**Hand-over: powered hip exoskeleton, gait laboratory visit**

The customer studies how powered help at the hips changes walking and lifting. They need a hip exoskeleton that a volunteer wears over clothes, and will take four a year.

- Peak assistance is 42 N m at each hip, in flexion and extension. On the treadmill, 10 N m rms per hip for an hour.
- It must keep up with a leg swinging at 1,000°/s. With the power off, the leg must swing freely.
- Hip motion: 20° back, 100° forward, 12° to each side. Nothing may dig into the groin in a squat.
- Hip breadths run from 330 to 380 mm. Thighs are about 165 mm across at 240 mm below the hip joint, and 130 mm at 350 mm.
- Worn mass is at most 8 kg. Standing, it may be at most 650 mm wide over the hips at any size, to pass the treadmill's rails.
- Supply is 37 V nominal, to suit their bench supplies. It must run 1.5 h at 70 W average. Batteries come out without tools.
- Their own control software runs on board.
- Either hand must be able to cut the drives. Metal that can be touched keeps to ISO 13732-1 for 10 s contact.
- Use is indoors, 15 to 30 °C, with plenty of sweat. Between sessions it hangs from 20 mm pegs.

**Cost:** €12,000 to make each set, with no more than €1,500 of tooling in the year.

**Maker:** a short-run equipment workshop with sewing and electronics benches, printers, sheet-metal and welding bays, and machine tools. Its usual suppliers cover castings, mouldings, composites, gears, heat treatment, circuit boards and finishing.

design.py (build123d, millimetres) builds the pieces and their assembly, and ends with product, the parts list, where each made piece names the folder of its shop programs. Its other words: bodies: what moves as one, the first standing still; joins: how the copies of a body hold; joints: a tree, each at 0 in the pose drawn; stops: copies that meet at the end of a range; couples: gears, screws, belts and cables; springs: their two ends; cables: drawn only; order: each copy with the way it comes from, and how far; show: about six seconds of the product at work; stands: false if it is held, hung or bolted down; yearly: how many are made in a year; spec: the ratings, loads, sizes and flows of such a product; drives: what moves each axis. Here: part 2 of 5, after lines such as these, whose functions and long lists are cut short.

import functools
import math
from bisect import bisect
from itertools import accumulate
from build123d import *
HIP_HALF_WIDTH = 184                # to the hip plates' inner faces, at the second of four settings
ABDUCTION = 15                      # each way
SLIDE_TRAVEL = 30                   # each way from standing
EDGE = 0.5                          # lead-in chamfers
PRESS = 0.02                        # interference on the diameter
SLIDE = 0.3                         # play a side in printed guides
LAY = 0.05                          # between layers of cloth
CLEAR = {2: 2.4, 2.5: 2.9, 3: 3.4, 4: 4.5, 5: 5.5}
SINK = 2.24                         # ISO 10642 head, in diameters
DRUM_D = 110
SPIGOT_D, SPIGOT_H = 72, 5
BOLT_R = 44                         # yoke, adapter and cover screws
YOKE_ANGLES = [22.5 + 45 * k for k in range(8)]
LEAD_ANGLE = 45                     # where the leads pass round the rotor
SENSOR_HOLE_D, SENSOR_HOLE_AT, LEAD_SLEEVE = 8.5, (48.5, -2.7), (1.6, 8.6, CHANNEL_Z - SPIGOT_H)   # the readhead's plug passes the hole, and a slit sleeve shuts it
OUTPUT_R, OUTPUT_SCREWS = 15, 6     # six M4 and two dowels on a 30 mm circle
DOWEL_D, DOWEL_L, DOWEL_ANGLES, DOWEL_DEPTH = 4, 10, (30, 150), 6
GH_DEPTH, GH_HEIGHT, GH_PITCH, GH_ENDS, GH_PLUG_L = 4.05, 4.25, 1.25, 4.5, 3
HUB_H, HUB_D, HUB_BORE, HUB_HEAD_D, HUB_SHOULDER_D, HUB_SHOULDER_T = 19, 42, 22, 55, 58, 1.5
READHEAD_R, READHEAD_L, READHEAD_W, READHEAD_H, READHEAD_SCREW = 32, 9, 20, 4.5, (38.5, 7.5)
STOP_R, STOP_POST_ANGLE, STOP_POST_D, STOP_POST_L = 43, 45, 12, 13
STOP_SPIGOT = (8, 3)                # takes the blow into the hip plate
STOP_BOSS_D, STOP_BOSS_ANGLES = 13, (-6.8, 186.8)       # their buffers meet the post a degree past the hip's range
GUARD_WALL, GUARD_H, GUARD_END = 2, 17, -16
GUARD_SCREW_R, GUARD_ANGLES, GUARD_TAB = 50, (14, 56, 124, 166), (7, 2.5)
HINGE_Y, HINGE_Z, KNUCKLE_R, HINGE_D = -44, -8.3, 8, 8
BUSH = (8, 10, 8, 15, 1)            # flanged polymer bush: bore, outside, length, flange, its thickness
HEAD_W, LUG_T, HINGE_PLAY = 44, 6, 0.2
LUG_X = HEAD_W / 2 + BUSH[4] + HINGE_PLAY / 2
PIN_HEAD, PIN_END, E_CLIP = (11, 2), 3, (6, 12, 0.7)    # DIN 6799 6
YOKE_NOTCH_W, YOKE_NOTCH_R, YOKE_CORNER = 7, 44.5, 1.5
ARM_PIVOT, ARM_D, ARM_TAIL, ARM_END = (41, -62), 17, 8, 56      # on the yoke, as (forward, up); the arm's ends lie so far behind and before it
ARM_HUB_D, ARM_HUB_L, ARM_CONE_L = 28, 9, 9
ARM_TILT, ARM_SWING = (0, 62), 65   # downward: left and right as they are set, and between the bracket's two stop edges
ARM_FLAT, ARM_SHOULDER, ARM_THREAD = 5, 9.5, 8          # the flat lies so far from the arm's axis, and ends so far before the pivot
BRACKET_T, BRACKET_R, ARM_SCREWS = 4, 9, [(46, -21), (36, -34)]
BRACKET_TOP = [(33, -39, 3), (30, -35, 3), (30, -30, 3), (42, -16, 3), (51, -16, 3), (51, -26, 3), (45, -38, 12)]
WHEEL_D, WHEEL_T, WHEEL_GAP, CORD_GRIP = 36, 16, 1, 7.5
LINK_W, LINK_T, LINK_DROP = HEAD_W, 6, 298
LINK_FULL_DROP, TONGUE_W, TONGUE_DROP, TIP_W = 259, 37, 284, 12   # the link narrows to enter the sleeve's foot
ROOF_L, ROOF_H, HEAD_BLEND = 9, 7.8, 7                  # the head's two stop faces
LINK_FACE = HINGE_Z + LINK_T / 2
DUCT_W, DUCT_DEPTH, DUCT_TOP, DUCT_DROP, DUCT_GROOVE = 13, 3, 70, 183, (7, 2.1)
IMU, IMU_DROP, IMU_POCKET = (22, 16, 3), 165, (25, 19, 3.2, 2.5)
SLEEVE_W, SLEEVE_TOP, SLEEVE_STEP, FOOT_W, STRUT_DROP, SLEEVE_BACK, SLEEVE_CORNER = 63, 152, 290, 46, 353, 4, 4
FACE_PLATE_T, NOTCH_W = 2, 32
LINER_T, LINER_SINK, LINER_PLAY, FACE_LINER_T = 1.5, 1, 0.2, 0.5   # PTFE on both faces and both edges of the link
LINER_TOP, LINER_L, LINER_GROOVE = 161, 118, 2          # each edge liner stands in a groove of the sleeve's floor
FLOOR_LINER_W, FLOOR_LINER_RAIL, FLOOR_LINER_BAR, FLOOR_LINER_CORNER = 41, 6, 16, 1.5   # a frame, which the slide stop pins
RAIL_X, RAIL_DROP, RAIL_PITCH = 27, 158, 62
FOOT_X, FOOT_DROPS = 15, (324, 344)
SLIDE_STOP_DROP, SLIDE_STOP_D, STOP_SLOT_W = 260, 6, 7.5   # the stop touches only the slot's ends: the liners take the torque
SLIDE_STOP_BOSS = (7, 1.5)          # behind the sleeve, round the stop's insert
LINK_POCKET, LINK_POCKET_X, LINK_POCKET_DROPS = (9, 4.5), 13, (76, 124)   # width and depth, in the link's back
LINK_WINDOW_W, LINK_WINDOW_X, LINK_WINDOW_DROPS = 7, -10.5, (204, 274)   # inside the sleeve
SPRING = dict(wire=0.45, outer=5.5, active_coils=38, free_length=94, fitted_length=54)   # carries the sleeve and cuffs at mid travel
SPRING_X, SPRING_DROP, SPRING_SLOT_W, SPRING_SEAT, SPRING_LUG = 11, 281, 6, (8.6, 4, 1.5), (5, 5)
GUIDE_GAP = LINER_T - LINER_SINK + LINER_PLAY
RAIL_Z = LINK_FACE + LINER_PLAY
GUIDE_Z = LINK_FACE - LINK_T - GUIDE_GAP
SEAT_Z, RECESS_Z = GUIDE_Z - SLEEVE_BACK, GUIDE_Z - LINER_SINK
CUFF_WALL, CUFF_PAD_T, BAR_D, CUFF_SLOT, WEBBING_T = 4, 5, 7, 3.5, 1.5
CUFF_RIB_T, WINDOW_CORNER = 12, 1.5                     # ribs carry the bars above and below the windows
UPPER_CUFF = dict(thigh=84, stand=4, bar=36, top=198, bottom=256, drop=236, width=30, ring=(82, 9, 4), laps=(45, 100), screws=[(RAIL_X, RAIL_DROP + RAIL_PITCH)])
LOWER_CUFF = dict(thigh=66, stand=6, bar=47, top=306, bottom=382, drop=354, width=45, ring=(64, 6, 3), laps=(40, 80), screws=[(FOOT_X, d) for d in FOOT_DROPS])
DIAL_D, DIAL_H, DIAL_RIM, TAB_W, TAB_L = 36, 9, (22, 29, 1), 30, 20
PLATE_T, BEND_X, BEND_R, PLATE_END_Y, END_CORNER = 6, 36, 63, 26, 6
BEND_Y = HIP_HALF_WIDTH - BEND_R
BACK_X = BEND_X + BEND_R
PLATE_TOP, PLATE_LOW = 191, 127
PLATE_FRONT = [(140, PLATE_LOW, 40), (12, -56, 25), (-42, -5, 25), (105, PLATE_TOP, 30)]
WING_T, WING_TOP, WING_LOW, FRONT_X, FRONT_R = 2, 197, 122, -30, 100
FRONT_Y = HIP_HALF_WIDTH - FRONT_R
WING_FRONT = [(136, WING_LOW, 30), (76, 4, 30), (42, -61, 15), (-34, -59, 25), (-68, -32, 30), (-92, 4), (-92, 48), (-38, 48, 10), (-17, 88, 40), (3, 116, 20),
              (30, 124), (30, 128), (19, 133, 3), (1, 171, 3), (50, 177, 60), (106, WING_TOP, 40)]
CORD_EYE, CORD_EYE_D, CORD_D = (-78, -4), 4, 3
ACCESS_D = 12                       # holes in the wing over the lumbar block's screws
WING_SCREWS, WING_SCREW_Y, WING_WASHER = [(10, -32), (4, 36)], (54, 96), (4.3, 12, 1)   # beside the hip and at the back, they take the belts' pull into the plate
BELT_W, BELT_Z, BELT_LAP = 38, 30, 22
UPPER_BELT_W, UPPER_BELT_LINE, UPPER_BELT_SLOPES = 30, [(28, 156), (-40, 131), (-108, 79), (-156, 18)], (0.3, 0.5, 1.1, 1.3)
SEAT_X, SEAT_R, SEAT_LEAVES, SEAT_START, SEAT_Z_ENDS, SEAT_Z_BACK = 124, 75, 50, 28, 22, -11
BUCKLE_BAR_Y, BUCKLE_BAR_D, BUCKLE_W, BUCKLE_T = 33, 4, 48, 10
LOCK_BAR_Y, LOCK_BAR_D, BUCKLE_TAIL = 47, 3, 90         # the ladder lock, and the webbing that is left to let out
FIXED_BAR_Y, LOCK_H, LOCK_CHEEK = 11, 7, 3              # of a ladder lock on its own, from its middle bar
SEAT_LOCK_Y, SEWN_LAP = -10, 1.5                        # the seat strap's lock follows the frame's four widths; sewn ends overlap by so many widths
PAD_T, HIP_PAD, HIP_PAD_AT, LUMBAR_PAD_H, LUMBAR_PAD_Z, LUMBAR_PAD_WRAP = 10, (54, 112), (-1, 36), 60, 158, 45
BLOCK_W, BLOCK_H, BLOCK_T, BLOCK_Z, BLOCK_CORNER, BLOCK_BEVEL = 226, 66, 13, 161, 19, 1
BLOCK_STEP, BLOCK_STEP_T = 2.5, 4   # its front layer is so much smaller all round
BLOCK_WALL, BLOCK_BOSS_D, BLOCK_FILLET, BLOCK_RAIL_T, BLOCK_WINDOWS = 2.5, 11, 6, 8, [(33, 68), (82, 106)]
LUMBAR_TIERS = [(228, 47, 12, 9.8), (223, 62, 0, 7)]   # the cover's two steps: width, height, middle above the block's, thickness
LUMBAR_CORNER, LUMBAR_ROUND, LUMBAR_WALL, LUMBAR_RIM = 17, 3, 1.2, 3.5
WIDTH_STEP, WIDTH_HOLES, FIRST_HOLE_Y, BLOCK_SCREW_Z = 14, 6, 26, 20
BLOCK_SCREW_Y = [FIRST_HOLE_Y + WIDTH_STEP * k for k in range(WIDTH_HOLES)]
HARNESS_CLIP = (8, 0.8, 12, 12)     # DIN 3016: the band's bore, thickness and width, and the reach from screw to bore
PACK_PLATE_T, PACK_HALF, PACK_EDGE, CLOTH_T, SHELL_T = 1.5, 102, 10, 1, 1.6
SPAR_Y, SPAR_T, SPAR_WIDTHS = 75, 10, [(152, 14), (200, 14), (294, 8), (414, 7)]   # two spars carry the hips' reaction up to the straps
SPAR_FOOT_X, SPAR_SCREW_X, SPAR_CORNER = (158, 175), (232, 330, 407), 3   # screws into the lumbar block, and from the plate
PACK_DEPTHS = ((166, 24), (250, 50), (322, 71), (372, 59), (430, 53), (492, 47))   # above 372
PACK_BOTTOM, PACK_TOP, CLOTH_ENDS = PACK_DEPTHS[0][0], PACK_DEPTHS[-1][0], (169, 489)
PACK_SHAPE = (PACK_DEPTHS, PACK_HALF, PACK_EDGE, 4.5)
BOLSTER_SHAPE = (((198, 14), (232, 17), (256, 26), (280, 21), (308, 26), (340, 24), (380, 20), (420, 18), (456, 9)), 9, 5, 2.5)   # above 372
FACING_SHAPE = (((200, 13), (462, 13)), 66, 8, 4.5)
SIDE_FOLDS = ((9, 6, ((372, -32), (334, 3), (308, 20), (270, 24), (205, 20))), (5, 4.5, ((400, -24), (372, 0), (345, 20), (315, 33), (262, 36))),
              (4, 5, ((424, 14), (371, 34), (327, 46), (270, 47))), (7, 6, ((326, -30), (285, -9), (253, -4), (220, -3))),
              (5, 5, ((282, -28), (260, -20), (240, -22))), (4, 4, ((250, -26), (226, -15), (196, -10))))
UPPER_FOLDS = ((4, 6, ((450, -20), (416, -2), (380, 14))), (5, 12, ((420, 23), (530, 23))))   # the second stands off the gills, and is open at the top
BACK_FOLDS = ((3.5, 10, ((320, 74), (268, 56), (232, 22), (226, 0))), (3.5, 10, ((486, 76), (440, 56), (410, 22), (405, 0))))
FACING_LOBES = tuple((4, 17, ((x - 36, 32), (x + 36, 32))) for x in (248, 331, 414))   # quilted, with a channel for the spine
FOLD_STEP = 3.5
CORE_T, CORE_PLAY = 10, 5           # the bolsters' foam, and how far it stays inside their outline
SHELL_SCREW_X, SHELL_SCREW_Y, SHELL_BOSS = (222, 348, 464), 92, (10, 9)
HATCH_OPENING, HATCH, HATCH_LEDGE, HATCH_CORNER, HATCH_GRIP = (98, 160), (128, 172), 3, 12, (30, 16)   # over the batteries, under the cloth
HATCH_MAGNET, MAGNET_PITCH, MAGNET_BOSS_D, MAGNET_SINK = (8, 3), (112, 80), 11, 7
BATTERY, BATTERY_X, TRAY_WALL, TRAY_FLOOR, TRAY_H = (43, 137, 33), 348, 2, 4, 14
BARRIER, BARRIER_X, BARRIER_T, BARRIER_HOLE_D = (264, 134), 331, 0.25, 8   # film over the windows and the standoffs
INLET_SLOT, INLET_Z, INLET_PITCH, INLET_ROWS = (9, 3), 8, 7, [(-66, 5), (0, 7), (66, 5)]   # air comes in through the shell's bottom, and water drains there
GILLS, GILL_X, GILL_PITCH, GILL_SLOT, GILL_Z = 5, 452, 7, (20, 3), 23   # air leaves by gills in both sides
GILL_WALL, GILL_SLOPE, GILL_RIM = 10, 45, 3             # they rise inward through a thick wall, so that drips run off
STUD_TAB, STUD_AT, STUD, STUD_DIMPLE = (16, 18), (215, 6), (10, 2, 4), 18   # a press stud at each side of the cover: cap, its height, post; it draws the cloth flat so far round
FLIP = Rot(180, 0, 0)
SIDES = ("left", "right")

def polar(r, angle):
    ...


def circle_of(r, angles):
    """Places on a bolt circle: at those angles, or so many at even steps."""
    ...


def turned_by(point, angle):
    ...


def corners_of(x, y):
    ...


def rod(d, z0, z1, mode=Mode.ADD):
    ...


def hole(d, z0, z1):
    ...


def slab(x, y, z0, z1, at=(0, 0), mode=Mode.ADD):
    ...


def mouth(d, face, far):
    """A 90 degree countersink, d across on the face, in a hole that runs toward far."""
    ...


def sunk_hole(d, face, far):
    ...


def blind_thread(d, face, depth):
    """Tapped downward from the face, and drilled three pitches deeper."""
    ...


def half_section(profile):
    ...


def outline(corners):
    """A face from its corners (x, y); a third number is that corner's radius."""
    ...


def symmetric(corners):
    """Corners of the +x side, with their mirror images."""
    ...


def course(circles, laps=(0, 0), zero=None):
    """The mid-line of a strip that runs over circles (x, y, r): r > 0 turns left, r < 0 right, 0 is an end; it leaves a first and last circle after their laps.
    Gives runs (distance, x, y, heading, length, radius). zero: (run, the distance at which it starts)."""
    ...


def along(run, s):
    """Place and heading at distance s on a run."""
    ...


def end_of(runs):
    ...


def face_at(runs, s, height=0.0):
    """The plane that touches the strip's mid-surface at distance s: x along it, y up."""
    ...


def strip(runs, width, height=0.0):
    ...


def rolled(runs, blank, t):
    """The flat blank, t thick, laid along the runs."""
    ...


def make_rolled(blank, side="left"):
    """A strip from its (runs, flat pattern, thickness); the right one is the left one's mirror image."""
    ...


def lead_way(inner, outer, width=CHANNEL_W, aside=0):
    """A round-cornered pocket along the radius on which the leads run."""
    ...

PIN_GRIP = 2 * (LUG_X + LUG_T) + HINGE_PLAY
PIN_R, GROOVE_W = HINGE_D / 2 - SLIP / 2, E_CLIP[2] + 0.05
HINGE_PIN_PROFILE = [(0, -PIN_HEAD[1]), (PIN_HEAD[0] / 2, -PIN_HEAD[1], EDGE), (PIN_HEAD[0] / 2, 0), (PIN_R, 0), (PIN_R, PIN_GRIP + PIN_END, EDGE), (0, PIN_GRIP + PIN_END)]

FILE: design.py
def make_hinge_pin():
    with BuildPart() as pin:
        revolve(half_section(HINGE_PIN_PROFILE), Axis.Z)
        hole(HINGE_D, PIN_GRIP, PIN_GRIP + GROOVE_W)
        rod(E_CLIP[0], PIN_GRIP, PIN_GRIP + GROOVE_W)
    return pin.part


READHEAD_HOLES = [turned_by((READHEAD_SCREW[0], way * READHEAD_SCREW[1]), LEAD_ANGLE) for way in (-1, 1)]
STOP_BOSSES, CROWN_Z = circle_of(STOP_R, STOP_BOSS_ANGLES), HINGE_Z - KNUCKLE_R
GUARD_HOLES = circle_of(GUARD_SCREW_R, GUARD_ANGLES)
ARM_HOLES = [[(hand * x, y) for x, y in ARM_SCREWS] for hand in (-1, 1)]       # for the left arm and for the right
HINGE_PLANE = Plane((0, HINGE_Y, HINGE_Z), x_dir=(0, 1, 0), z_dir=(1, 0, 0))


def yoke_outline():
    with BuildSketch() as plan:
        Circle(DRUM_D / 2)
        with Locations((0, HINGE_Y)):
            Rectangle(2 * (LUG_X + LUG_T), 2 * KNUCKLE_R)
        inside = [v for v in plan.vertices() if abs(math.hypot(v.X, v.Y) - DRUM_D / 2) < 1e-3 and v.Y < HINGE_Y]
        fillet(inside, 3 * YOKE_CORNER)
        add(lead_way(YOKE_NOTCH_R, DRUM_D, YOKE_NOTCH_W, SENSOR_HOLE_AT[1]), mode=Mode.SUBTRACT)
    return plan.sketch


def make_yoke():
    """Screwed to the housing's front face; its two lugs carry the abduction hinge, and its two bosses end the hip's swing."""
    with BuildPart() as yoke:
        extrude(yoke_outline(), SPIGOT_H)
        for way in (-1, 1):
            with BuildSketch(Plane.YZ.offset(way * LUG_X)):
                with Locations((HINGE_Y, HINGE_Z)):
                    Circle(KNUCKLE_R)
                    Rectangle(2 * KNUCKLE_R, -HINGE_Z, align=(Align.CENTER, Align.MIN))
                    Circle(HINGE_D / 2, mode=Mode.SUBTRACT)
            extrude(amount=way * LUG_T)
            with Locations(HINGE_PLANE):
                mouth(HINGE_D + 2 * EDGE, way * (LUG_X + LUG_T), 0)
        hole(SPIGOT_D, 0, SPIGOT_H)
        mouth(SPIGOT_D + 2 * EDGE, SPIGOT_H, 0)
        with Locations(*circle_of(BOLT_R, YOKE_ANGLES)):
            sunk_hole(3, 0, SPIGOT_H)
        with Locations(*STOP_BOSSES):
            rod(STOP_BOSS_D, 0, CROWN_Z)
        chamfer(yoke.edges(Select.LAST).filter_by(GeomType.CIRCLE).group_by(Axis.Z)[0], EDGE)
        with Locations(*GUARD_HOLES):
            hole(3, 0, SPIGOT_H)
        with Locations(*READHEAD_HOLES):
            hole(2, 0, SPIGOT_H)
        with Locations(*ARM_HOLES[0], *ARM_HOLES[1]):
            hole(4, 0, SPIGOT_H)
    return yoke.part


def make_finger_guard():
    """A skirt behind the drum, which keeps fingers from the stops; it is open round the hinge."""
    tab_w, tab_t = GUARD_TAB
    with BuildPart() as guard:
        with BuildSketch():
            Circle(DRUM_D / 2)
            Circle(DRUM_D / 2 - GUARD_WALL, mode=Mode.SUBTRACT)
            Polygon((0, 0), polar(DRUM_D, 180 - GUARD_END), (0, -DRUM_D), polar(DRUM_D, GUARD_END), align=None, mode=Mode.SUBTRACT)
        extrude(amount=-GUARD_H)
        with BuildSketch():
            for angle in GUARD_ANGLES:
                with Locations(Rot(0, 0, angle) * Pos(GUARD_SCREW_R + tab_w / 2, 0)):
                    SlotCenterToCenter(tab_w, tab_w)
            Circle(DRUM_D / 2, mode=Mode.INTERSECT)
        extrude(amount=-tab_t)
        with Locations(*GUARD_HOLES):
            hole(CLEAR[3], 0, -tab_t)
    return guard.part


READHEAD_MOUTH = Pos(READHEAD_R + READHEAD_L, 0, 0) * FLIP


def make_readhead():
    """Bought, with a four-way socket."""
    with BuildPart() as head:
        slab(READHEAD_L, READHEAD_W, 0, -2, (READHEAD_R + READHEAD_L / 2, 0))
        slab(READHEAD_L, READHEAD_W / 2, 0, -READHEAD_H, (READHEAD_R + READHEAD_L / 2, 0))
        with Locations(*[(READHEAD_SCREW[0], way * READHEAD_SCREW[1]) for way in (-1, 1)]):
            hole(CLEAR[2], 0, -READHEAD_H)
        extrude(READHEAD_MOUTH * plug_nose(gh(4)), 1 - GH_DEPTH, mode=Mode.SUBTRACT)
    return head.part


def arm_bracket_face():
    """Its front edge and its lower edge stop the arm's shoulder."""
    (x, y), (c, s), rear = ARM_PIVOT, polar(1, ARM_SWING), BRACKET_TOP[0][0]
    nose = (x + BRACKET_R, y - BRACKET_R * math.tan(math.radians(ARM_SWING / 2)), BRACKET_R)
    heel = (rear, y - (BRACKET_R + (x - rear) * c) / s, YOKE_CORNER)
    with BuildSketch() as face:
        add(outline([*BRACKET_TOP, (x + BRACKET_R, y + BRACKET_R, BRACKET_R), nose, heel]))
        with Locations(*ARM_SCREWS):
            Circle(CLEAR[4] / 2, mode=Mode.SUBTRACT)
        with Locations(ARM_PIVOT):
            Circle(CLEAR[5] / 2, mode=Mode.SUBTRACT)
    return face.sketch


def make_arm_bracket():
    with BuildPart() as bracket:
        extrude(arm_bracket_face(), BRACKET_T)
    return bracket.part


ARM_PROFILE = [(0, -ARM_TAIL), (ARM_D / 2, -ARM_TAIL, 1.5), (ARM_D / 2, ARM_END - ARM_HUB_L - ARM_CONE_L), (ARM_HUB_D / 2, ARM_END - ARM_HUB_L), (ARM_HUB_D / 2, ARM_END, 1), (0, ARM_END)]
CORD_THREAD = CORD_GRIP + CORD_EYE_D


def make_stay_arm():
    """A polished rod with a hub, along z from its pivot. It swings with the thigh, ahead of the link, and folds down beside it;
    the thumb wheel's screw pinches the elastic cord from the hip wing."""
    with BuildPart() as arm:
        revolve(half_section(ARM_PROFILE), Axis.Z)
        slab(ARM_D, ARM_D, -ARM_TAIL, ARM_SHOULDER, (ARM_FLAT + ARM_D / 2, 0), Mode.SUBTRACT)
        with Locations(Plane.YZ):
            blind_thread(5, ARM_FLAT, ARM_THREAD)
        blind_thread(5, ARM_END, CORD_THREAD)
        with Locations(Plane((0, 0, ARM_END - CORD_GRIP), z_dir=(0, 1, 0))):
            hole(CORD_EYE_D, -ARM_HUB_D, ARM_HUB_D)
    return arm.part


# ================================================================ thigh strut
def link_side():
    """The link from its edge, as (y, z). Each slope of the head's roof meets the yoke at the end of the sideways swing."""
    roof = lambda way, run: tuple(a + b for a, b in zip((HINGE_Y, HINGE_Z), turned_by((way * run, -HINGE_Z), -way * ABDUCTION)))
    ridge = (-HINGE_Z * math.cos(math.radians(ABDUCTION)) - ROOF_H) / math.sin(math.radians(ABDUCTION))
    back, foot = LINK_FACE - LINK_T, HINGE_Y - 2 * KNUCKLE_R
    return outline([(-LINK_DROP, LINK_FACE), (foot, LINK_FACE, HEAD_BLEND), roof(-1, ROOF_L), roof(-1, ridge), roof(1, ridge), roof(1, ROOF_L),
                    (roof(1, ROOF_L)[0], HINGE_Z - KNUCKLE_R, KNUCKLE_R), (HINGE_Y - KNUCKLE_R / 2, HINGE_Z - KNUCKLE_R, KNUCKLE_R), (foot, back, HEAD_BLEND), (-LINK_DROP, back)])


def link_plan(play=0.0, lower=0.0):
    """With play, and moved lower, it is the sleeve's guide."""
    shoulder = (LINK_W - TONGUE_W) / 2
    side = [(LINK_W / 2, LINK_FULL_DROP, SLEEVE_CORNER), (TONGUE_W / 2, LINK_FULL_DROP + shoulder, LINK_T), (TONGUE_W / 2, TONGUE_DROP, SLEEVE_CORNER), (TIP_W / 2, LINK_DROP, SLEEVE_CORNER)]
    return outline(symmetric([(LINK_W / 2 + play, 0), *[(x + play, -drop - lower, r) for x, drop, r in side]]))


def upright_slot(width, top, bottom):
    """A slot down the strut, between the centres of its ends."""
    with BuildSketch() as slot:
        with Locations((0, -(top + bottom) / 2)):
            SlotCenterToCenter(bottom - top, width, rotation=90)
    return slot.sketch


def imu_pocket():
    with BuildSketch() as pocket:
        with Locations((0, -IMU_DROP)):
            RectangleRounded(IMU_POCKET[1], IMU_POCKET[0], IMU_POCKET[3])
    return pocket.sketch


def duct_channel():
    return upright_slot(DUCT_W, DUCT_TOP, DUCT_DROP)


def stop_slot():
    reach = SLIDE_TRAVEL - (STOP_SLOT_W - SLIDE_STOP_D) / 2
    return upright_slot(STOP_SLOT_W, SLIDE_STOP_DROP - reach, SLIDE_STOP_DROP + reach)


def link_pockets():
    return [Pos(way * LINK_POCKET_X, 0) * upright_slot(LINK_POCKET[0], *LINK_POCKET_DROPS) for way in (-1, 1)]


def link_window():
    return Pos(LINK_WINDOW_X, 0) * upright_slot(LINK_WINDOW_W, *LINK_WINDOW_DROPS)


SPRING_TOP = SPRING_DROP - SPRING["fitted_length"]


def spring_slot():
    """Guides the spring and the sleeve's lug; its wide end is the spring's seat."""
    seat_w, seat_l, corner = SPRING_SEAT
    with BuildSketch() as slot:
        add(Pos(SPRING_X, 0) * upright_slot(SPRING_SLOT_W, SPRING_TOP - SPRING_LUG[1] - SLIDE_TRAVEL, SPRING_DROP - seat_l))
        with Locations((SPRING_X, seat_l / 2 - SPRING_DROP)):
            RectangleRounded(seat_w, seat_l, corner)
    return slot.sketch


def make_thigh_link():
    with BuildPart() as link:
        extrude(Plane.YZ * link_side(), LINK_W, both=True)
        extrude(link_plan(), -HUB_H, mode=Mode.INTERSECT)
        with Locations(HINGE_PLANE):
            hole(BUSH[1] - PRESS, -LINK_W, LINK_W)
            for way in (-1, 1):
                mouth(BUSH[1] + EDGE, way * HEAD_W / 2, 0)
        extrude(Pos(0, 0, LINK_FACE) * duct_channel(), -DUCT_DEPTH, mode=Mode.SUBTRACT)
        extrude(Pos(0, 0, LINK_FACE - LINK_T) * imu_pocket(), IMU_POCKET[2], mode=Mode.SUBTRACT)
        for pocket in link_pockets():
            extrude(Pos(0, 0, LINK_FACE - LINK_T) * pocket, LINK_POCKET[1], mode=Mode.SUBTRACT)
        for slot in (stop_slot(), spring_slot(), link_window()):
            extrude(slot, -HUB_H, mode=Mode.SUBTRACT)
        with Locations((0, -DUCT_DROP)):
            hole(3, 0, -HUB_H)
    return link.part


def make_lead_duct():
    """Lies in the link's channel, and guides the leads down to the inertial unit."""
    floor = LINK_FACE - DUCT_DEPTH
    with BuildPart() as duct:
        extrude(Pos(0, 0, floor) * upright_slot(DUCT_W - SLIDE, DUCT_TOP, DUCT_DROP), DUCT_DEPTH)
        extrude(Pos(0, 0, LINK_FACE) * upright_slot(DUCT_GROOVE[0], DUCT_TOP - DUCT_W, IMU_DROP), -DUCT_GROOVE[1], mode=Mode.SUBTRACT)
        extrude(upright_slot(DUCT_GROOVE[0], IMU_DROP - IMU[0] / 2, IMU_DROP), -HUB_H, mode=Mode.SUBTRACT)
        extrude(Pos(0, 0, LINK_FACE - LINK_T) * imu_pocket(), IMU_POCKET[2], mode=Mode.SUBTRACT)
        with Locations((0, -DUCT_DROP)):
            sunk_hole(3, LINK_FACE, floor)
    return duct.part


RAIL_HOLES = [(way * RAIL_X, -RAIL_DROP - RAIL_PITCH * k) for k in (0, 2) for way in (-1, 1)]
CUFF_HOLES = [(way * x, -drop) for cuff in (UPPER_CUFF, LOWER_CUFF) for x, drop in cuff["screws"] for way in (-1, 1)]
SLIDE_STOP_HOLE = (0, -SLIDE_STOP_DROP)
TAPER = (SLEEVE_W - FOOT_W) / 2
GROOVE_Z = GUIDE_Z - LINER_GROOVE
LINER_W = RAIL_Z - LINER_PLAY - GROOVE_Z
LINERS = [Pos(way * (LINK_W / 2 + GUIDE_GAP + LINER_SINK), -LINER_TOP - LINER_L / 2, GROOVE_Z + LINER_W / 2) * Rot(0, -way * 90, 0) for way in (-1, 1)]


def sleeve_plan():
    return outline(symmetric([(SLEEVE_W / 2, -SLEEVE_TOP, SLEEVE_CORNER), (SLEEVE_W / 2, -SLEEVE_STEP, SLEEVE_CORNER), (FOOT_W / 2, -SLEEVE_STEP - TAPER, SLEEVE_CORNER), (FOOT_W / 2, -STRUT_DROP, SLEEVE_CORNER)]))


def floor_liner_frame(play=0.0):
    """With play, it is the frame's recess."""
    length = SLIDE_STOP_DROP + FLOOR_LINER_BAR / 2 - LINER_TOP
    with BuildSketch() as frame:
        with Locations((0, -LINER_TOP - length / 2)):
            RectangleRounded(FLOOR_LINER_W + 2 * play, length + 2 * play, FLOOR_LINER_CORNER + play)
            with Locations((0, (FLOOR_LINER_BAR - FLOOR_LINER_RAIL) / 2)):
                RectangleRounded(FLOOR_LINER_W - 2 * (FLOOR_LINER_RAIL + play), length - FLOOR_LINER_RAIL - FLOOR_LINER_BAR - 2 * play, FLOOR_LINER_CORNER - play, mode=Mode.SUBTRACT)
    return frame.sketch


def make_sleeve():
    with BuildPart() as sleeve:
        extrude(Pos(0, 0, SEAT_Z) * sleeve_plan(), RAIL_Z - SEAT_Z)
        extrude(Pos(0, 0, GUIDE_Z) * link_plan(GUIDE_GAP, SLIDE_TRAVEL + 1), LINK_W, mode=Mode.SUBTRACT)
        for way in (-1, 1):
            slab(LINER_T + LINER_PLAY, LINER_L + 2 * LINER_PLAY, GROOVE_Z, RAIL_Z, (way * (LINK_W + LINER_T + LINER_PLAY) / 2, -LINER_TOP - LINER_L / 2), Mode.SUBTRACT)
        extrude(Pos(0, 0, RECESS_Z) * floor_liner_frame(LINER_PLAY), LINER_SINK, mode=Mode.SUBTRACT)
        with Locations(SLIDE_STOP_HOLE):
            rod(SLIDE_STOP_BOSS[0], SEAT_Z, SEAT_Z - SLIDE_STOP_BOSS[1])
        slab(*SPRING_LUG, GUIDE_Z, LINK_FACE, (SPRING_X, SPRING_LUG[1] / 2 - SPRING_TOP))
        with Locations(*RAIL_HOLES, SLIDE_STOP_HOLE):
            hole(4, RAIL_Z, SEAT_Z - SLIDE_STOP_BOSS[1])
        with Locations(*CUFF_HOLES):
            hole(CLEAR[3], RAIL_Z, SEAT_Z)
    return sleeve.part


def liner_face():
    with BuildSketch() as face:
        Rectangle(LINER_W, LINER_L)
    return face.sketch


def make_slide_liner():
    """Stands beside the link's edge, sunk in the sleeve's wall and held all along by the groove in its floor; the face plate shuts it in."""
    with BuildPart() as liner:
        extrude(liner_face(), LINER_T)
    return liner.part


def floor_liner_face():
    with BuildSketch() as face:
        add(floor_liner_frame())
        with Locations(SLIDE_STOP_HOLE):
            Circle(SLIDE_STOP_D / 2 + LINER_PLAY, mode=Mode.SUBTRACT)
    return face.sketch


def make_floor_liner():
    """Lies in its recess behind the link, and the slide stop passes through it."""
    with BuildPart() as liner:
        extrude(floor_liner_face(), LINER_T)
    return liner.part


def face_plate_face():
    with BuildSketch() as face:
        add(sleeve_plan())
        add(upright_slot(NOTCH_W, 0, DUCT_DROP), mode=Mode.SUBTRACT)
        fillet([v for v in face.vertices() if abs(abs(v.X) - NOTCH_W / 2) < 1e-3 and abs(v.Y + SLEEVE_TOP) < 1e-3], YOKE_CORNER)
        with Locations(*RAIL_HOLES, *CUFF_HOLES, SLIDE_STOP_HOLE):
            Circle(CLEAR[3] / 2, mode=Mode.SUBTRACT)
    return face.sketch


def face_liner_face():
    with BuildSketch() as face:
        add(face_plate_face())
        add(upright_slot(NOTCH_W, DUCT_DROP, SLEEVE_STEP), mode=Mode.SUBTRACT)
    return face.sketch


def make_face_liner():
    """Under the face plate, and held by its screws."""
    with BuildPart() as liner:
        extrude(face_liner_face(), FACE_LINER_T)
    return liner.part


def make_face_plate():
    with BuildPart() as plate:
        extrude(face_plate_face(), FACE_PLATE_T)
    return plate.part


def cuff_centre(cuff):
    """Cuffs, pads and straps are drawn from above: x backward, y inward from the housing's front, z up from the strap's middle."""
    return -SEAT_Z + cuff["stand"] + CUFF_PAD_T + cuff["thigh"]


def cuff_point(cuff, angle, out):
    """At that angle round from the strut, so far outside the cuff's inner face."""
    x, y = polar(cuff["thigh"] + CUFF_PAD_T + out, angle - 90)
    return x, y + cuff_centre(cuff)

def make_cuff(cuff):
    inner, top, bottom = cuff["thigh"] + CUFF_PAD_T, cuff["drop"] - cuff["top"], cuff["drop"] - cuff["bottom"]
    seat_w = 2 * cuff["screws"][0][0] + (SLEEVE_W - 2 * RAIL_X if cuff is UPPER_CUFF else FOOT_W - 2 * FOOT_X)
    bars, window = [cuff_point(cuff, way * cuff["bar"], CUFF_WALL / 2) for way in (-1, 1)], cuff["width"] / 2 + 1
    degrees = lambda arc: math.degrees(arc / inner)
    with BuildPart() as shell:
        with BuildSketch(Plane.XY.offset(bottom)):
            with Locations((0, cuff_centre(cuff))):
                Circle(inner + CUFF_WALL)
            with Locations((0, -SEAT_Z)):
                Rectangle(seat_w, inner / 2, align=(Align.CENTER, Align.MIN))
            with Locations((0, cuff_centre(cuff))):
                Circle(inner, mode=Mode.SUBTRACT)
            Polygon((0, cuff_centre(cuff)), cuff_point(cuff, -cuff["bar"], inner), cuff_point(cuff, cuff["bar"], inner), align=None, mode=Mode.INTERSECT)
        extrude(amount=top - bottom)
        with BuildSketch(Plane.XY.offset(bottom)) as rib:
            with Locations((0, cuff_centre(cuff))):
                Circle(inner + CUFF_RIB_T)
                Circle(inner + CUFF_WALL / 2, mode=Mode.SUBTRACT)
            tip, knee = cuff_point(cuff, cuff["bar"], CUFF_WALL), cuff_point(cuff, cuff["bar"] - degrees(BAR_D), CUFF_RIB_T + 1)
            add(outline(symmetric([(knee[0], -SEAT_Z), knee, tip, (1, cuff_centre(cuff))])), mode=Mode.INTERSECT)
        extrude(amount=-window - bottom)
        extrude(Pos(0, 0, window - bottom) * rib.sketch, -window - bottom)
        # a window behind each bar, and a second one for the strap's spare length
        for way in (-1, 1):
            for near, far in ((-BAR_D / 2, BAR_D / 2 + CUFF_SLOT), (BAR_D / 2 + 2 * CUFF_SLOT, BAR_D / 2 + 3 * CUFF_SLOT)):
                angle = way * (cuff["bar"] - degrees((near + far) / 2))
                with BuildSketch(Plane((*cuff_point(cuff, angle, 0), 0), x_dir=(*polar(1, angle), 0), z_dir=(*polar(1, angle - 90), 0))):
                    RectangleRounded(far - near, 2 * window, WINDOW_CORNER)
                extrude(amount=CUFF_RIB_T, both=True, mode=Mode.SUBTRACT)
        with Locations(*bars):
            rod(BAR_D, bottom, top)
        if cuff is LOWER_CUFF:
            shoulder, reach = window + CUFF_WALL + 1, bars[1][0] + BAR_D
            extrude(Plane.XZ * outline(symmetric([(FOOT_W / 2 + CUFF_WALL, top), (reach - 2 * BAR_D, shoulder + CUFF_WALL), (reach, shoulder), (reach, bottom)])), -2 * inner, mode=Mode.INTERSECT)
        with Locations(Plane.XZ):
            with Locations(*[(way * x, cuff["drop"] - drop) for x, drop in cuff["screws"] for way in (-1, 1)]):
                hole(4, SEAT_Z, SEAT_Z - inner / 3)
    return shell.part


def make_upper_cuff():
    return make_cuff(UPPER_CUFF)


def make_lower_cuff():
    return make_cuff(LOWER_CUFF)


def cuff_pad_blank(cuff):
    radius = cuff["thigh"] + CUFF_PAD_T / 2
    half = math.radians(cuff["bar"]) - (BAR_D + 2 * CUFF_SLOT) / radius
    runs = [(0, -radius * math.sin(half), cuff_centre(cuff) - radius * math.cos(half), -half, 2 * half * radius, radius)]
    return runs, strip(runs, cuff["width"] + 2 * CUFF_WALL), CUFF_PAD_T


def make_upper_cuff_pad():
    return make_rolled(cuff_pad_blank(UPPER_CUFF))


def make_lower_cuff_pad():
    return make_rolled(cuff_pad_blank(LOWER_CUFF))


def strap_ring(cuff):
    radius, forward, inward = cuff["ring"]
    return -forward, cuff_centre(cuff) + inward, radius + WEBBING_T / 2


def thigh_strap_blank(cuff):
    """Round the thigh, through the cuff at both ends, and back onto itself. The front end closes on its hook tape; the rear end is sewn, or drawn by the dial."""
    x, y, r = strap_ring(cuff)
    bar = lambda way: (*cuff_point(cuff, way * cuff["bar"], CUFF_WALL / 2), -(BAR_D + WEBBING_T + LAY) / 2)
    tail = lambda layers: (x, y, -(r + layers * (WEBBING_T + LAY)))
    runs = course([tail(1), bar(1), (x, y, r), bar(-1), tail(2)], cuff["laps"])
    return runs, strip(runs, cuff["width"]), WEBBING_T


def beside(runs, aside):
    """The same course, so far to its left."""
    moved = [(x - aside * math.sin(heading), y + aside * math.cos(heading), heading, length * (1 - aside / r) if r else length, r and r - aside) for _, x, y, heading, length, r in runs]
    return [(s, *run) for s, run in zip([0, *accumulate(run[3] for run in moved)], moved)]


def strap_tape_blank(cuff):
    """Hook tape, sewn to the strap's front end; the strap's own face is loop pile."""
    runs = beside(thigh_strap_blank(cuff)[0][-1:], -WEBBING_T - LAY)
    return runs, strip(runs, cuff["width"]), WEBBING_T


def make_upper_strap_tape():
    return make_rolled(strap_tape_blank(UPPER_CUFF))


def make_lower_strap_tape():
    return make_rolled(strap_tape_blank(LOWER_CUFF))


def make_upper_thigh_strap():
    return make_rolled(thigh_strap_blank(UPPER_CUFF))


def make_lower_thigh_strap():
    return make_rolled(thigh_strap_blank(LOWER_CUFF))


def strap_tab_blank():
    """A pull tab on the lower strap's rear end."""
    strap = thigh_strap_blank(LOWER_CUFF)[0]
    on = face_at(strap, strap[1][0] + 2)
    start = on.origin - on.z_dir * (WEBBING_T + LAY)
    runs = [(0, start.X, start.Y, strap[1][3], TAB_L / 2, 0)]
    runs.append((TAB_L / 2, *along(runs[0], TAB_L / 2), TAB_L / 2, TAB_L / 2))
    return runs, strip(runs, TAB_W), WEBBING_T


def make_strap_tab():
    return make_rolled(strap_tab_blank())


def make_dial():
    """Bought: the dial that draws the lower strap tight; its foot follows the strap."""
    radius = LOWER_CUFF["ring"][0] + WEBBING_T
    with BuildPart() as dial:
        rod(DIAL_D, -CUFF_WALL, 2)
        rod(DIAL_RIM[1] + 2, 2, DIAL_H)
        fillet(dial.edges().group_by(Axis.Z)[-1], 1)
        with Locations(Plane((0, 0, -radius), z_dir=(0, 1, 0))):
            hole(2 * radius, -DIAL_D, DIAL_D)
    return dial.part


# ================================================================ pelvic frame and harness; the left side is drawn
def back_bend(inset):
    return BEND_X, -BEND_Y, BEND_R - inset


def front_bend(inset):
    return FRONT_X, -FRONT_Y, FRONT_R - inset


HUB_TURN = STOP_POST_ANGLE - 90
HUB_SCREWS = [turned_by(p, HUB_TURN) for p in circle_of(OUTPUT_R, OUTPUT_SCREWS)]
HUB_DOWELS = [turned_by(p, HUB_TURN) for p in circle_of(OUTPUT_R, DOWEL_ANGLES)]
STOP_POST_AT = polar(STOP_R, STOP_POST_ANGLE)
block_holes = lambda columns: [(way * y, up * BLOCK_SCREW_Z) for way in (-1, 1) for y in columns for up in (1, -1)]
BLOCK_HOLES, PLATE_SCREWS = block_holes(BLOCK_SCREW_Y), block_holes(BLOCK_SCREW_Y[1:4:2])
SPAR_SCREWS = [(way * SPAR_Y, x - BLOCK_Z) for x in SPAR_FOOT_X for way in (-1, 1)]
CLIP_SCREWS = [(way * FIRST_HOLE_Y, SPAR_FOOT_X[0] - BLOCK_Z) for way in (-1, 1)]
SIDE_PLANE = Plane.XZ.offset(HIP_HALF_WIDTH)
BACK_PLANE = Plane((BACK_X, 0, BLOCK_Z), x_dir=(0, 1, 0), z_dir=(1, 0, 0))


def hip_plate_blank():
    runs = course([(-DRUM_D, -HIP_HALF_WIDTH - PLATE_T / 2, 0), back_bend(-PLATE_T / 2), (BACK_X + PLATE_T / 2, -PLATE_END_Y, 0)], zero=(1, BEND_X))
    return runs, outline(PLATE_FRONT + [(end_of(runs), PLATE_TOP, END_CORNER), (end_of(runs), PLATE_LOW, END_CORNER)]), PLATE_T


def make_hip_plate(side="left"):
    with BuildPart() as plate:
        add(rolled(*hip_plate_blank()))
        with Locations(SIDE_PLANE):
            with Locations(*HUB_SCREWS):
                sunk_hole(4, 0, PLATE_T)
            with Locations(*HUB_DOWELS):
                hole(DOWEL_D - PRESS, 0, PLATE_T)
            with Locations(STOP_POST_AT):
                hole(STOP_SPIGOT[0], 0, PLATE_T)
                mouth(SINK * 5, 0, PLATE_T)
            with Locations(*WING_SCREWS):
                hole(4, 0, PLATE_T)
        with Locations(BACK_PLANE):
            with Locations(*PLATE_SCREWS[:4]):
                sunk_hole(5, 0, PLATE_T)
            with Locations(*[(-y, 0) for y in WING_SCREW_Y]):
                hole(4, 0, PLATE_T)
        if side == "right":
            mirror(about=Plane.XZ, mode=Mode.REPLACE)
    return plate.part


def block_outline(inset=0.0):
    with BuildSketch() as face:
        RectangleRounded(BLOCK_W - 2 * inset, BLOCK_H - 2 * inset, BLOCK_CORNER - inset)
    return face.sketch


def block_pocket():
    """Down to the threaded rails, round the spars' seats and the cover's."""
    low, high = SPAR_FOOT_X
    with BuildSketch() as pocket:
        add(block_outline(BLOCK_WALL))
        with Locations(*[(way * SPAR_Y, (low + high) / 2 - BLOCK_Z) for way in (-1, 1)]):
            SlotCenterToCenter(high - low, BLOCK_BOSS_D, rotation=90, mode=Mode.SUBTRACT)
        with Locations(*CLIP_SCREWS):
            Circle(BLOCK_BOSS_D / 2, mode=Mode.SUBTRACT)
    return pocket.sketch


def block_windows():
    with BuildSketch() as windows:
        for near, far in BLOCK_WINDOWS:
            with GridLocations(near + far, 0, 2, 1):
                RectangleRounded(far - near, 2 * BLOCK_SCREW_Z - BLOCK_BOSS_D, BLOCK_FILLET)
    return windows.sketch


def make_lumbar_block():
    """Joins the hip plates and carries the pack's spars; z runs backward from the hip plates."""
    with BuildPart() as block:
        extrude(Pos(0, 0, BLOCK_STEP_T) * block_outline(), BLOCK_T - BLOCK_STEP_T)
        chamfer(block.edges().filter_by(Plane.XY), BLOCK_BEVEL)
        extrude(block_outline(BLOCK_STEP), BLOCK_STEP_T)
        extrude(Pos(0, 0, BLOCK_RAIL_T) * block_pocket(), BLOCK_T, mode=Mode.SUBTRACT)
        extrude(block_windows(), BLOCK_T, mode=Mode.SUBTRACT)
        with Locations(*BLOCK_HOLES, *SPAR_SCREWS, *CLIP_SCREWS):
            hole(5, 0, BLOCK_T)
    return block.part


def lumbar_tier(tier, inset=0.0):
    width, height, middle, _ = tier
    with BuildSketch() as face:
        with Locations((0, middle)):
            RectangleRounded(width - 2 * inset, height - 2 * inset, LUMBAR_CORNER - inset)
    return face.sketch


def spar_ways(margin):
    """Round the spars' feet, and open at the top."""
    foot, width = SPAR_WIDTHS[0]
    with BuildSketch() as ways:
        with Locations(*[(way * SPAR_Y, foot - BLOCK_Z - margin) for way in (-1, 1)]):
            RectangleRounded(width + 2 * margin, BLOCK_H, SPAR_CORNER + margin, align=(Align.CENTER, Align.MIN))
    return ways.sketch


def make_lumbar_cover():
    """Shuts the block's back, over the screws' ends and round the spars, in two rounded steps."""
    with BuildPart() as cover:
        for tier in LUMBAR_TIERS:
            with BuildPart() as step:
                extrude(lumbar_tier(tier), tier[3])
                fillet(step.edges().group_by(Axis.Z)[-1], LUMBAR_ROUND)
        with BuildPart(mode=Mode.SUBTRACT):
            for tier in LUMBAR_TIERS:
                extrude(lumbar_tier(tier, LUMBAR_RIM), tier[3] - LUMBAR_WALL)
            extrude(spar_ways(SLIDE + LUMBAR_WALL), SPAR_T, mode=Mode.SUBTRACT)
            with Locations(*CLIP_SCREWS):
                hole(BLOCK_BOSS_D, 0, SPAR_T)
        extrude(spar_ways(SLIDE), SPAR_T, mode=Mode.SUBTRACT)
        with Locations(*CLIP_SCREWS):
            hole(CLEAR[5], 0, SPAR_T)
    return cover.part


def hip_wing_blank():
    inset = WING_T / 2
    runs = course([(FRONT_X - FRONT_R + inset, 0, 0), front_bend(inset), back_bend(inset), (BACK_X - inset, -PLATE_END_Y, 0)], zero=(2, FRONT_X))
    with BuildSketch() as blank:
        add(outline(WING_FRONT + [(end_of(runs), WING_TOP, END_CORNER), (end_of(runs), WING_LOW, END_CORNER)]))
        Circle(HUB_D / 2, mode=Mode.SUBTRACT)
    return runs, blank.sketch, WING_T


def hip_wing_holes(runs):
    """(distance, height, diameter)"""
    spine = end_of(runs) + PLATE_END_Y
    return [(*CORD_EYE, CORD_EYE_D), *[(spine + y, BLOCK_Z + z, ACCESS_D) for y, z in PLATE_SCREWS[:4]],
            *[(*place, CLEAR[4]) for place in WING_SCREWS], *[(spine - y, BLOCK_Z, CLEAR[4]) for y in WING_SCREW_Y]]


def make_hip_wing(side="left"):
    """Grey cloth, bonded and screwed inside the hip plate; its two fingers take the belts."""
    blank = hip_wing_blank()
    with BuildPart() as wing:
        add(rolled(*blank))
        for s, height, d in hip_wing_holes(blank[0]):
            with Locations(face_at(blank[0], s, height)):
                hole(d, -WING_T, WING_T)
        if side == "right":
            mirror(about=Plane.XZ, mode=Mode.REPLACE)
    return wing.part


BUCKLE_LOOP = (BUCKLE_BAR_D + WEBBING_T + LAY) / 2
LOCK_LOOP = (LOCK_BAR_D + WEBBING_T + LAY) / 2
LOCK_BAR_X = BUCKLE_LOOP - WEBBING_T - LAY - LOCK_LOOP
BELT_INSET = -(WEBBING_T + LAY) / 2
BELT_X = FRONT_X - FRONT_R + BELT_INSET


def buckle_end(x, bend, layers):
    """Circles on which a belt at x comes from its free tail, under the buckle's lock bar and round its bar, and the laps; the tail lies so many layers outside the belt's bend."""
    tail = (*bend[:2], -bend[2] - layers * (WEBBING_T + LAY))
    return [tail, (x - BUCKLE_LOOP + LOCK_BAR_X, -LOCK_BAR_Y, LOCK_LOOP), (x - BUCKLE_LOOP, -BUCKLE_BAR_Y, -BUCKLE_LOOP), bend], (BUCKLE_TAIL + BUCKLE_BAR_Y + bend[1], 0)


def lower_belt_blank():
    circles, laps = buckle_end(BELT_X, front_bend(BELT_INSET), 3)
    runs = course([*circles, (0, -HIP_HALF_WIDTH + BELT_INSET, 0)], laps, zero=(7, FRONT_X))
    end = min(s for s, *_ in WING_FRONT) + BELT_LAP
    return runs, outline([(s, BELT_Z + way * BELT_W / 2) for s, way in ((runs[0][0], -1), (end, -1), (end, 1), (runs[0][0], 1))]), WEBBING_T


def make_lower_belt():
    return make_rolled(lower_belt_blank())


def upper_belt_blank():
    """Cut on a curve; it runs from the wing's upper finger down onto the lower belt, and leaves 65 mm of that free to be drawn through the buckle."""
    inset = 3 * BELT_INSET
    runs = course([(FRONT_X - FRONT_R + inset, 0, 0), front_bend(inset), (0, -HIP_HALF_WIDTH + BELT_INSET - FRONT_R, -FRONT_R), (BEND_X, -HIP_HALF_WIDTH + BELT_INSET, 0)], zero=(4, 0))
    with BuildSketch() as blank:
        with BuildLine():
            low, high = ([(s, z + way * UPPER_BELT_W / 2 * math.hypot(1, slope)) for (s, z), slope in zip(UPPER_BELT_LINE, UPPER_BELT_SLOPES)] for way in (-1, 1))
            for edge in (low, high):
                ThreePointArc(*edge[:3])
                Line(*edge[2:])
            Line(low[0], high[0])
            Line(low[-1], high[-1])
        make_face()
        split(bisect_by=Plane.XZ.offset(BELT_W / 2 - BELT_Z), keep=Keep.BOTTOM)
    return runs, blank.sketch, WEBBING_T


def make_upper_belt(side="left"):
    return make_rolled(upper_belt_blank(), side)


LAYER, LOCK_REACH = WEBBING_T + LAY, LOCK_BAR_Y - BUCKLE_BAR_Y


def round_bar(lock, way):
    """Circles on which webbing lies back on itself and turns round a ladder lock's middle bar (way -1) or its fixed bar (1).
    The lock's y runs toward the fixed bar, and its x toward the wearer."""
    bar_y, hand = max(way, 0) * FIXED_BAR_Y, way * round(lock.z_axis.direction.Z)
    place = lambda x, y: tuple((lock * Pos(x, y)).position)[:2]
    return [(*place(LOCK_BAR_X, bar_y + way * LOCK_REACH), -hand * LOCK_LOOP), (*place(0, bar_y), hand * BUCKLE_LOOP)]


def make_ladder_lock(width):
    """Bought, for webbing of that width: the strap goes round the middle bar and back under the lock bar, which pinches it."""
    window, near, far = width + 2, -LOCK_REACH - LOCK_BAR_D, FIXED_BAR_Y + BUCKLE_BAR_D
    with BuildPart() as lock:
        with Locations((0, 0), (0, FIXED_BAR_Y)):
            rod(BUCKLE_BAR_D, -window / 2, window / 2)
        with Locations((LOCK_BAR_X, -LOCK_REACH)):
            rod(LOCK_BAR_D, -window / 2, window / 2)
        for way in (-1, 1):
            with BuildSketch(Plane.XY.offset(way * window / 2)):
                with Locations((0, (near + far) / 2)):
                    RectangleRounded(LOCK_H, far - near, LOCK_BAR_D / 2)
            extrude(amount=way * LOCK_CHEEK)
    return lock.part


SEAT_LOCK = Pos(SEAT_X + BUCKLE_LOOP, SEAT_LOCK_Y, SEAT_Z_BACK) * Rot(0, 0, 180)


def seat_bends(hand):
    """From behind the buttocks to the wing on that side."""
    inset = WING_T + LAYER / 2
    x, y, r = back_bend(inset)
    (c, s), rise = polar(1, SEAT_LEAVES), SEAT_R - r
    centre_y = y + (rise + (SEAT_X - SEAT_R - x) * s) / c
    return [(x, -hand * y, hand * r) for x, y, r in ((SEAT_X - SEAT_R, centre_y, SEAT_R), (x, y, r), (SEAT_START, -HIP_HALF_WIDTH + inset, 0))]


def seat_blank(runs):
    """Level behind the buttocks, and rising from there to the wing."""
    line = [(runs[0][0], SEAT_Z_BACK), (runs[-4][0], SEAT_Z_BACK), (end_of(runs), SEAT_Z_ENDS)]
    return runs, outline([(s, z + way * BELT_W / 2) for way in (-1, 1) for s, z in line[::-way]]), WEBBING_T


def seat_strap_blank():
    """From its free tail, through the ladder lock, to the right wing. The frame's widths take 28 mm less of it, or up to 56 mm more."""
    bends = seat_bends(1)
    x, y, r = bends[0]
    return seat_blank(course([(x, y, -r - LAYER), *round_bar(SEAT_LOCK, -1), *bends], (BUCKLE_TAIL + SEAT_LOCK_Y + LOCK_REACH - y, 0)))


def make_seat_strap():
    return make_rolled(seat_strap_blank())


def seat_anchor_strap_blank():
    """Sewn round the ladder lock's fixed bar, and to the left wing."""
    return seat_blank(course([(SEAT_X + LAYER, SEAT_LOCK_Y - FIXED_BAR_Y - SEWN_LAP * BELT_W, 0), *round_bar(SEAT_LOCK, 1), *seat_bends(-1)]))


def make_seat_anchor_strap():
    return make_rolled(seat_anchor_strap_blank())


def hip_pad_face():
    with BuildSketch() as face:
        SlotOverall(HIP_PAD[1], HIP_PAD[0], rotation=90)
        with Locations(Vector(WING_SCREWS[1]) - Vector(HIP_PAD_AT)):
            Circle(WING_WASHER[1] / 2 + EDGE, mode=Mode.SUBTRACT)
    return face.sketch


def make_hip_pad():
    with BuildPart() as pad:
        extrude(hip_pad_face(), PAD_T)
    return pad.part


def lumbar_pad_blank():
    x, y, r = back_bend(WING_T + PAD_T / 2)
    runs = course([(x, y, r), (x, -y, r)], (LUMBAR_PAD_WRAP, LUMBAR_PAD_WRAP))
    with BuildSketch() as blank:
        add(strip(runs, LUMBAR_PAD_H, LUMBAR_PAD_Z))
        with Locations(*[(end_of(runs) / 2 + way * y, BLOCK_Z) for y in WING_SCREW_Y for way in (-1, 1)]):
            Circle(WING_WASHER[1] / 2 + EDGE, mode=Mode.SUBTRACT)
    return runs, blank.sketch, PAD_T


def make_lumbar_pad():
    return make_rolled(lumbar_pad_blank())


def make_buckle(half):
    """Bought: a side-release buckle for 38 mm webbing with a ladder lock at each end, along y; half -1 is the socket, 1 the prongs."""
    reach, window = BUCKLE_BAR_Y - 2 * BUCKLE_BAR_D, BELT_W + 2
    socket = half < 0
    with BuildPart() as buckle:
        with BuildSketch(Plane.YZ):
            with Locations((-5 if socket else reach - 5, 0)):
                RectangleRounded(2 * reach - 10 if socket else 10, BUCKLE_W, 3)
            if socket:
                with Locations((0, BUCKLE_W / 2 + 4), (0, -BUCKLE_W / 2 - 4)):
                    Circle(11, mode=Mode.SUBTRACT)
        extrude(amount=BUCKLE_T / 2, both=True)
        slab(BUCKLE_T - 4, reach, -BUCKLE_W / 2 + 3, BUCKLE_W / 2 - 3, (0, reach / 2 - 8), Mode.SUBTRACT if socket else Mode.ADD)
        with Locations((0, half * BUCKLE_BAR_Y)):
            rod(BUCKLE_BAR_D, -window / 2, window / 2)
        with Locations((LOCK_BAR_X, half * LOCK_BAR_Y)):
            rod(LOCK_BAR_D, -window / 2, window / 2)
        near, far = BUCKLE_BAR_Y - 3 * BUCKLE_BAR_D, LOCK_BAR_Y + LOCK_BAR_D
        for way in (-1, 1):
            slab(BUCKLE_T - 3, far - near, way * window / 2, way * (BUCKLE_W / 2 - 1), (0, half * (near + far) / 2))
    return buckle.part


# ================================================================ backpack
def depth_at(depths, x):
    """On a smooth curve through the listed depths, which never overshoots them."""
    rates = [(b[1] - a[1]) / (b[0] - a[0]) for a, b in zip(depths, depths[1:])]
    slopes = [rates[0], *(2 * p * q / (p + q) if p * q > 0 else 0 for p, q in zip(rates, rates[1:])), rates[-1]]
    k = min(max(bisect([row[0] for row in depths], x) - 1, 0), len(rates) - 1)
    (x0, a), (x1, b) = depths[k:k + 2]
    t, h = (x - x0) / (x1 - x0), x1 - x0
    return (1 + 2 * t) * (1 - t) ** 2 * a + t * (1 - t) ** 2 * h * slopes[k] + t * t * (3 - 2 * t) * b + t * t * (t - 1) * h * slopes[k + 1]


def arch_of(x, half, depth, below, fullness):
    """A full, round-shouldered arch that stands a little below the plate's face."""
    turns = [k * math.pi / 400 for k in range(401)]
    power = 2 / fullness
    fine = [Vector(x, half * math.copysign(abs(math.cos(t)) ** power, math.cos(t)), (depth + below) * (math.sin(t) ** power if 0 < k < 400 else 0) - below) for k, t in enumerate(turns)]
    run = [0, *accumulate((b - a).length for a, b in zip(fine, fine[1:]))]
    spots = [(bisect(run, s := run[-1] * k / 16) - 1, s) for k in range(1, 16)]
    points = [fine[0], *(fine[i] + (fine[i + 1] - fine[i]) * ((s - run[i]) / (run[i + 1] - run[i])) for i, s in spots), fine[-1]]
    return Edge.make_spline(points, [Vector(0, 0, way * run[-1] / 16) for way in (1, -1)], parameters=list(range(17)), scale=False)


def cushion(shape, inset, stations, drape=None, count=0):
    """That shape, less inset, with rounded ends, lofted through arches at the stations between them. drape moves so many points of each arch into the cloth's folds."""
    depths, half, end, fullness = shape
    edge, sections = end - inset, []
    ends = [polar(edge, turn) for turn in (20, 40, 60, 78)]
    for x, less in [*[(stations[0] - s, edge - c) for c, s in ends[::-1]], *[(x, 0) for x in stations], *[(stations[-1] + s, edge - c) for c, s in ends]]:
        slope = (depth_at(depths, x + 1) - depth_at(depths, x - 1)) / 2
        arch = arch_of(x, half - inset - less, depth_at(depths, x) - inset * math.hypot(1, slope) - less, 2 + inset, fullness)
        if drape:
            arch = Edge.make_spline([Vector(x, *drape(*(arch @ (k / count)))) for k in range(count + 1)], parameters=list(range(count + 1)))
        sections.append(Wire([arch, Edge.make_line(arch @ 1, arch @ 0)]))
    return Solid.make_loft(sections)


def even_stations(shape, step):
    depths, _, end, _ = shape
    low, high = depths[0][0] + end, depths[-1][0] - end
    count = round((high - low) / step)
    return [low + (high - low) * k / count for k in range(count + 1)]


@functools.cache
def pack_body(inset):
    """The pack's smooth shape, less inset."""
    bottom, top, near = PACK_BOTTOM + PACK_EDGE, PACK_TOP - PACK_EDGE, (0, 4, 10, 19)
    return cushion(PACK_SHAPE, inset, [bottom + step for step in near] + [bottom + 32 + (top - bottom - 64) * k / 13 for k in range(14)] + [top - step for step in near[::-1]])


@functools.cache
def crests(folds):
    """Each fold as a row of soft humps (x, across, height, half width), which run together and die away at both ends."""
    humps = []
    for height, half, line in folds:
        crest = Edge.make_spline([Vector(point) for point in line])
        count = math.ceil(1.5 * crest.length / half)
        share = crest.length / count / half / math.sqrt(math.pi)
        humps += [(*tuple(crest @ (k / count))[:2], share * height * math.sqrt(math.sin(math.pi * k / count)), half) for k in range(1, count)]
    return humps


def rise(folds, x, across):
    return sum(height * math.exp(-((x - a) ** 2 + (across - b) ** 2) / half ** 2) for a, b, height, half in crests(folds) if abs(x - a) < 3 * half)


def side_rise(x, z):
    """How far the cloth stands off the pack's side."""
    return rise(SIDE_FOLDS + UPPER_FOLDS, x, z) * (1 - math.exp(-(math.dist((x, z), STUD_AT) / STUD_DIMPLE) ** 6))


@functools.cache
def cover_body(inset):
    def drape(x, y, z):
        return y + side_rise(x, z) * (y / (PACK_HALF - inset)) ** 3, z + sum(rise(BACK_FOLDS, x, way * y) for way in (-1, 1)) * (max(z, 0) / (depth_at(PACK_DEPTHS, x) - inset)) ** 3
    return cushion(PACK_SHAPE, inset, even_stations(PACK_SHAPE, 1.3 * FOLD_STEP), drape, round(3 * PACK_HALF / FOLD_STEP))


@functools.cache
def bolster_body(inset, side):
    """z runs forward from the plate's front; the cover's folds run on over its outer flank."""
    half, out = BOLSTER_SHAPE[1] - inset, 2 * SIDES.index(side) - 1

    def drape(x, y, z):
        return y + side_rise(x, -PACK_PLATE_T - z) * (out + y / half) / 2, z
    return cushion(BOLSTER_SHAPE, inset, even_stations(BOLSTER_SHAPE, FOLD_STEP), drape, 24)


@functools.cache
def facing_body(inset):
    def drape(x, y, z):
        return y, z + sum(rise(FACING_LOBES, x, way * y) for way in (-1, 1)) * max(z, 0) / (depth_at(FACING_SHAPE[0], x) - inset)
    return cushion(FACING_SHAPE, inset, even_stations(FACING_SHAPE, 1.5 * FOLD_STEP), drape, 32)


def make_cloth(body, ends=(0, PACK_TOP), rim=0.0):
    """The skin of body(inset), between its ends and down to its rim."""
    # Hems and seam allowances are turned in
    with BuildPart() as cloth:
        add(body(0))
        slab(ends[1] - ends[0], 3 * PACK_HALF, rim, PACK_HALF, (sum(ends) / 2, 0), Mode.INTERSECT)
        add(body(CLOTH_T), mode=Mode.SUBTRACT)
    return cloth.part


SHELL_INSET = CLOTH_T + 0.15
LEDGE_INSET = SHELL_INSET + SHELL_T + LAY
SHELL_HOLES = [(x, way * SHELL_SCREW_Y) for x in SHELL_SCREW_X for way in (-1, 1)]
SOLE = Plane((PACK_BOTTOM + SHELL_INSET, 0, INLET_Z), x_dir=(0, 1, 0), z_dir=(1, 0, 0))
HARNESS_Y = FIRST_HOLE_Y + HARNESS_CLIP[3]
MAGNET_SEATS = [(BATTERY_X + x, y, round(depth_at(PACK_DEPTHS, BATTERY_X + x)) - MAGNET_SINK) for x, y in corners_of(*MAGNET_PITCH)]


def hatch_face(size, margin=0.0):
    with BuildSketch() as face:
        with Locations((BATTERY_X, 0)):
            RectangleRounded(size[0] + 2 * margin, size[1] + 2 * margin, HATCH_CORNER + margin)
    return face.sketch


def rim_notches(x, places, d):
    """Arches for leads, open toward the plate."""
    with BuildSketch(Plane.YZ.offset(x)) as notches:
        with Locations(*[(y, 0) for y in places]):
            SlotOverall(2 * d, d, rotation=90)
    return notches.sketch


def gill_walls():
    """The side walls, thickened inward round the gills."""
    with BuildPart() as walls:
        with BuildSketch(Plane.XZ):
            with Locations((GILL_X + GILL_WALL / 2, GILL_Z)):
                RectangleRounded(GILLS * GILL_PITCH + GILL_WALL + GILL_RIM, GILL_SLOT[0] + 2 * GILL_RIM, GILL_RIM)
        extrude(amount=PACK_HALF, both=True)
        slab(2 * PACK_TOP, 2 * (PACK_HALF - GILL_WALL), 0, PACK_HALF, (GILL_X, 0), Mode.SUBTRACT)
        add(pack_body(SHELL_INSET + SHELL_T / 2), mode=Mode.INTERSECT)
    return walls.part


def make_pack_cover():
    """A loose cloth bag over the shell and the plate's edge, which hangs in folds."""
    return make_cloth(cover_body, CLOTH_ENDS, -PACK_PLATE_T)


def make_pack_bolster(side="left"):
    """The bag's padded front edge, which lies against the wearer's ribs."""
    return make_cloth(lambda inset: bolster_body(inset, side))


def bolster_core_face():
    """As (x, forward); it bridges the heads of the shell's screws."""
    depths = BOLSTER_SHAPE[0]
    low, high = depths[0][0] + CORE_PLAY, depths[-1][0] - CORE_PLAY
    with BuildSketch() as face:
        add(outline([(low, 0), *[(min(max(x, low), high), depth - CORE_PLAY, CLOTH_T) for x, depth in depths], (high, 0)]))
        with Locations(*[(x, 0) for x in SHELL_SCREW_X[:2]]):
            Circle(BARRIER_HOLE_D / 2, mode=Mode.SUBTRACT)
    return face.sketch


def make_bolster_core():
    with BuildPart() as core:
        extrude(bolster_core_face(), CORE_T)
    return core.part


def stud_tab_face():
    with BuildSketch() as face:
        RectangleRounded(*STUD_TAB, SPAR_CORNER)
        Circle(STUD[2] / 2, mode=Mode.SUBTRACT)
    return face.sketch


def make_stud_tab():
    """Doubles the cover under a press stud."""
    with BuildPart() as tab:
        extrude(stud_tab_face(), CLOTH_T)
    return tab.part
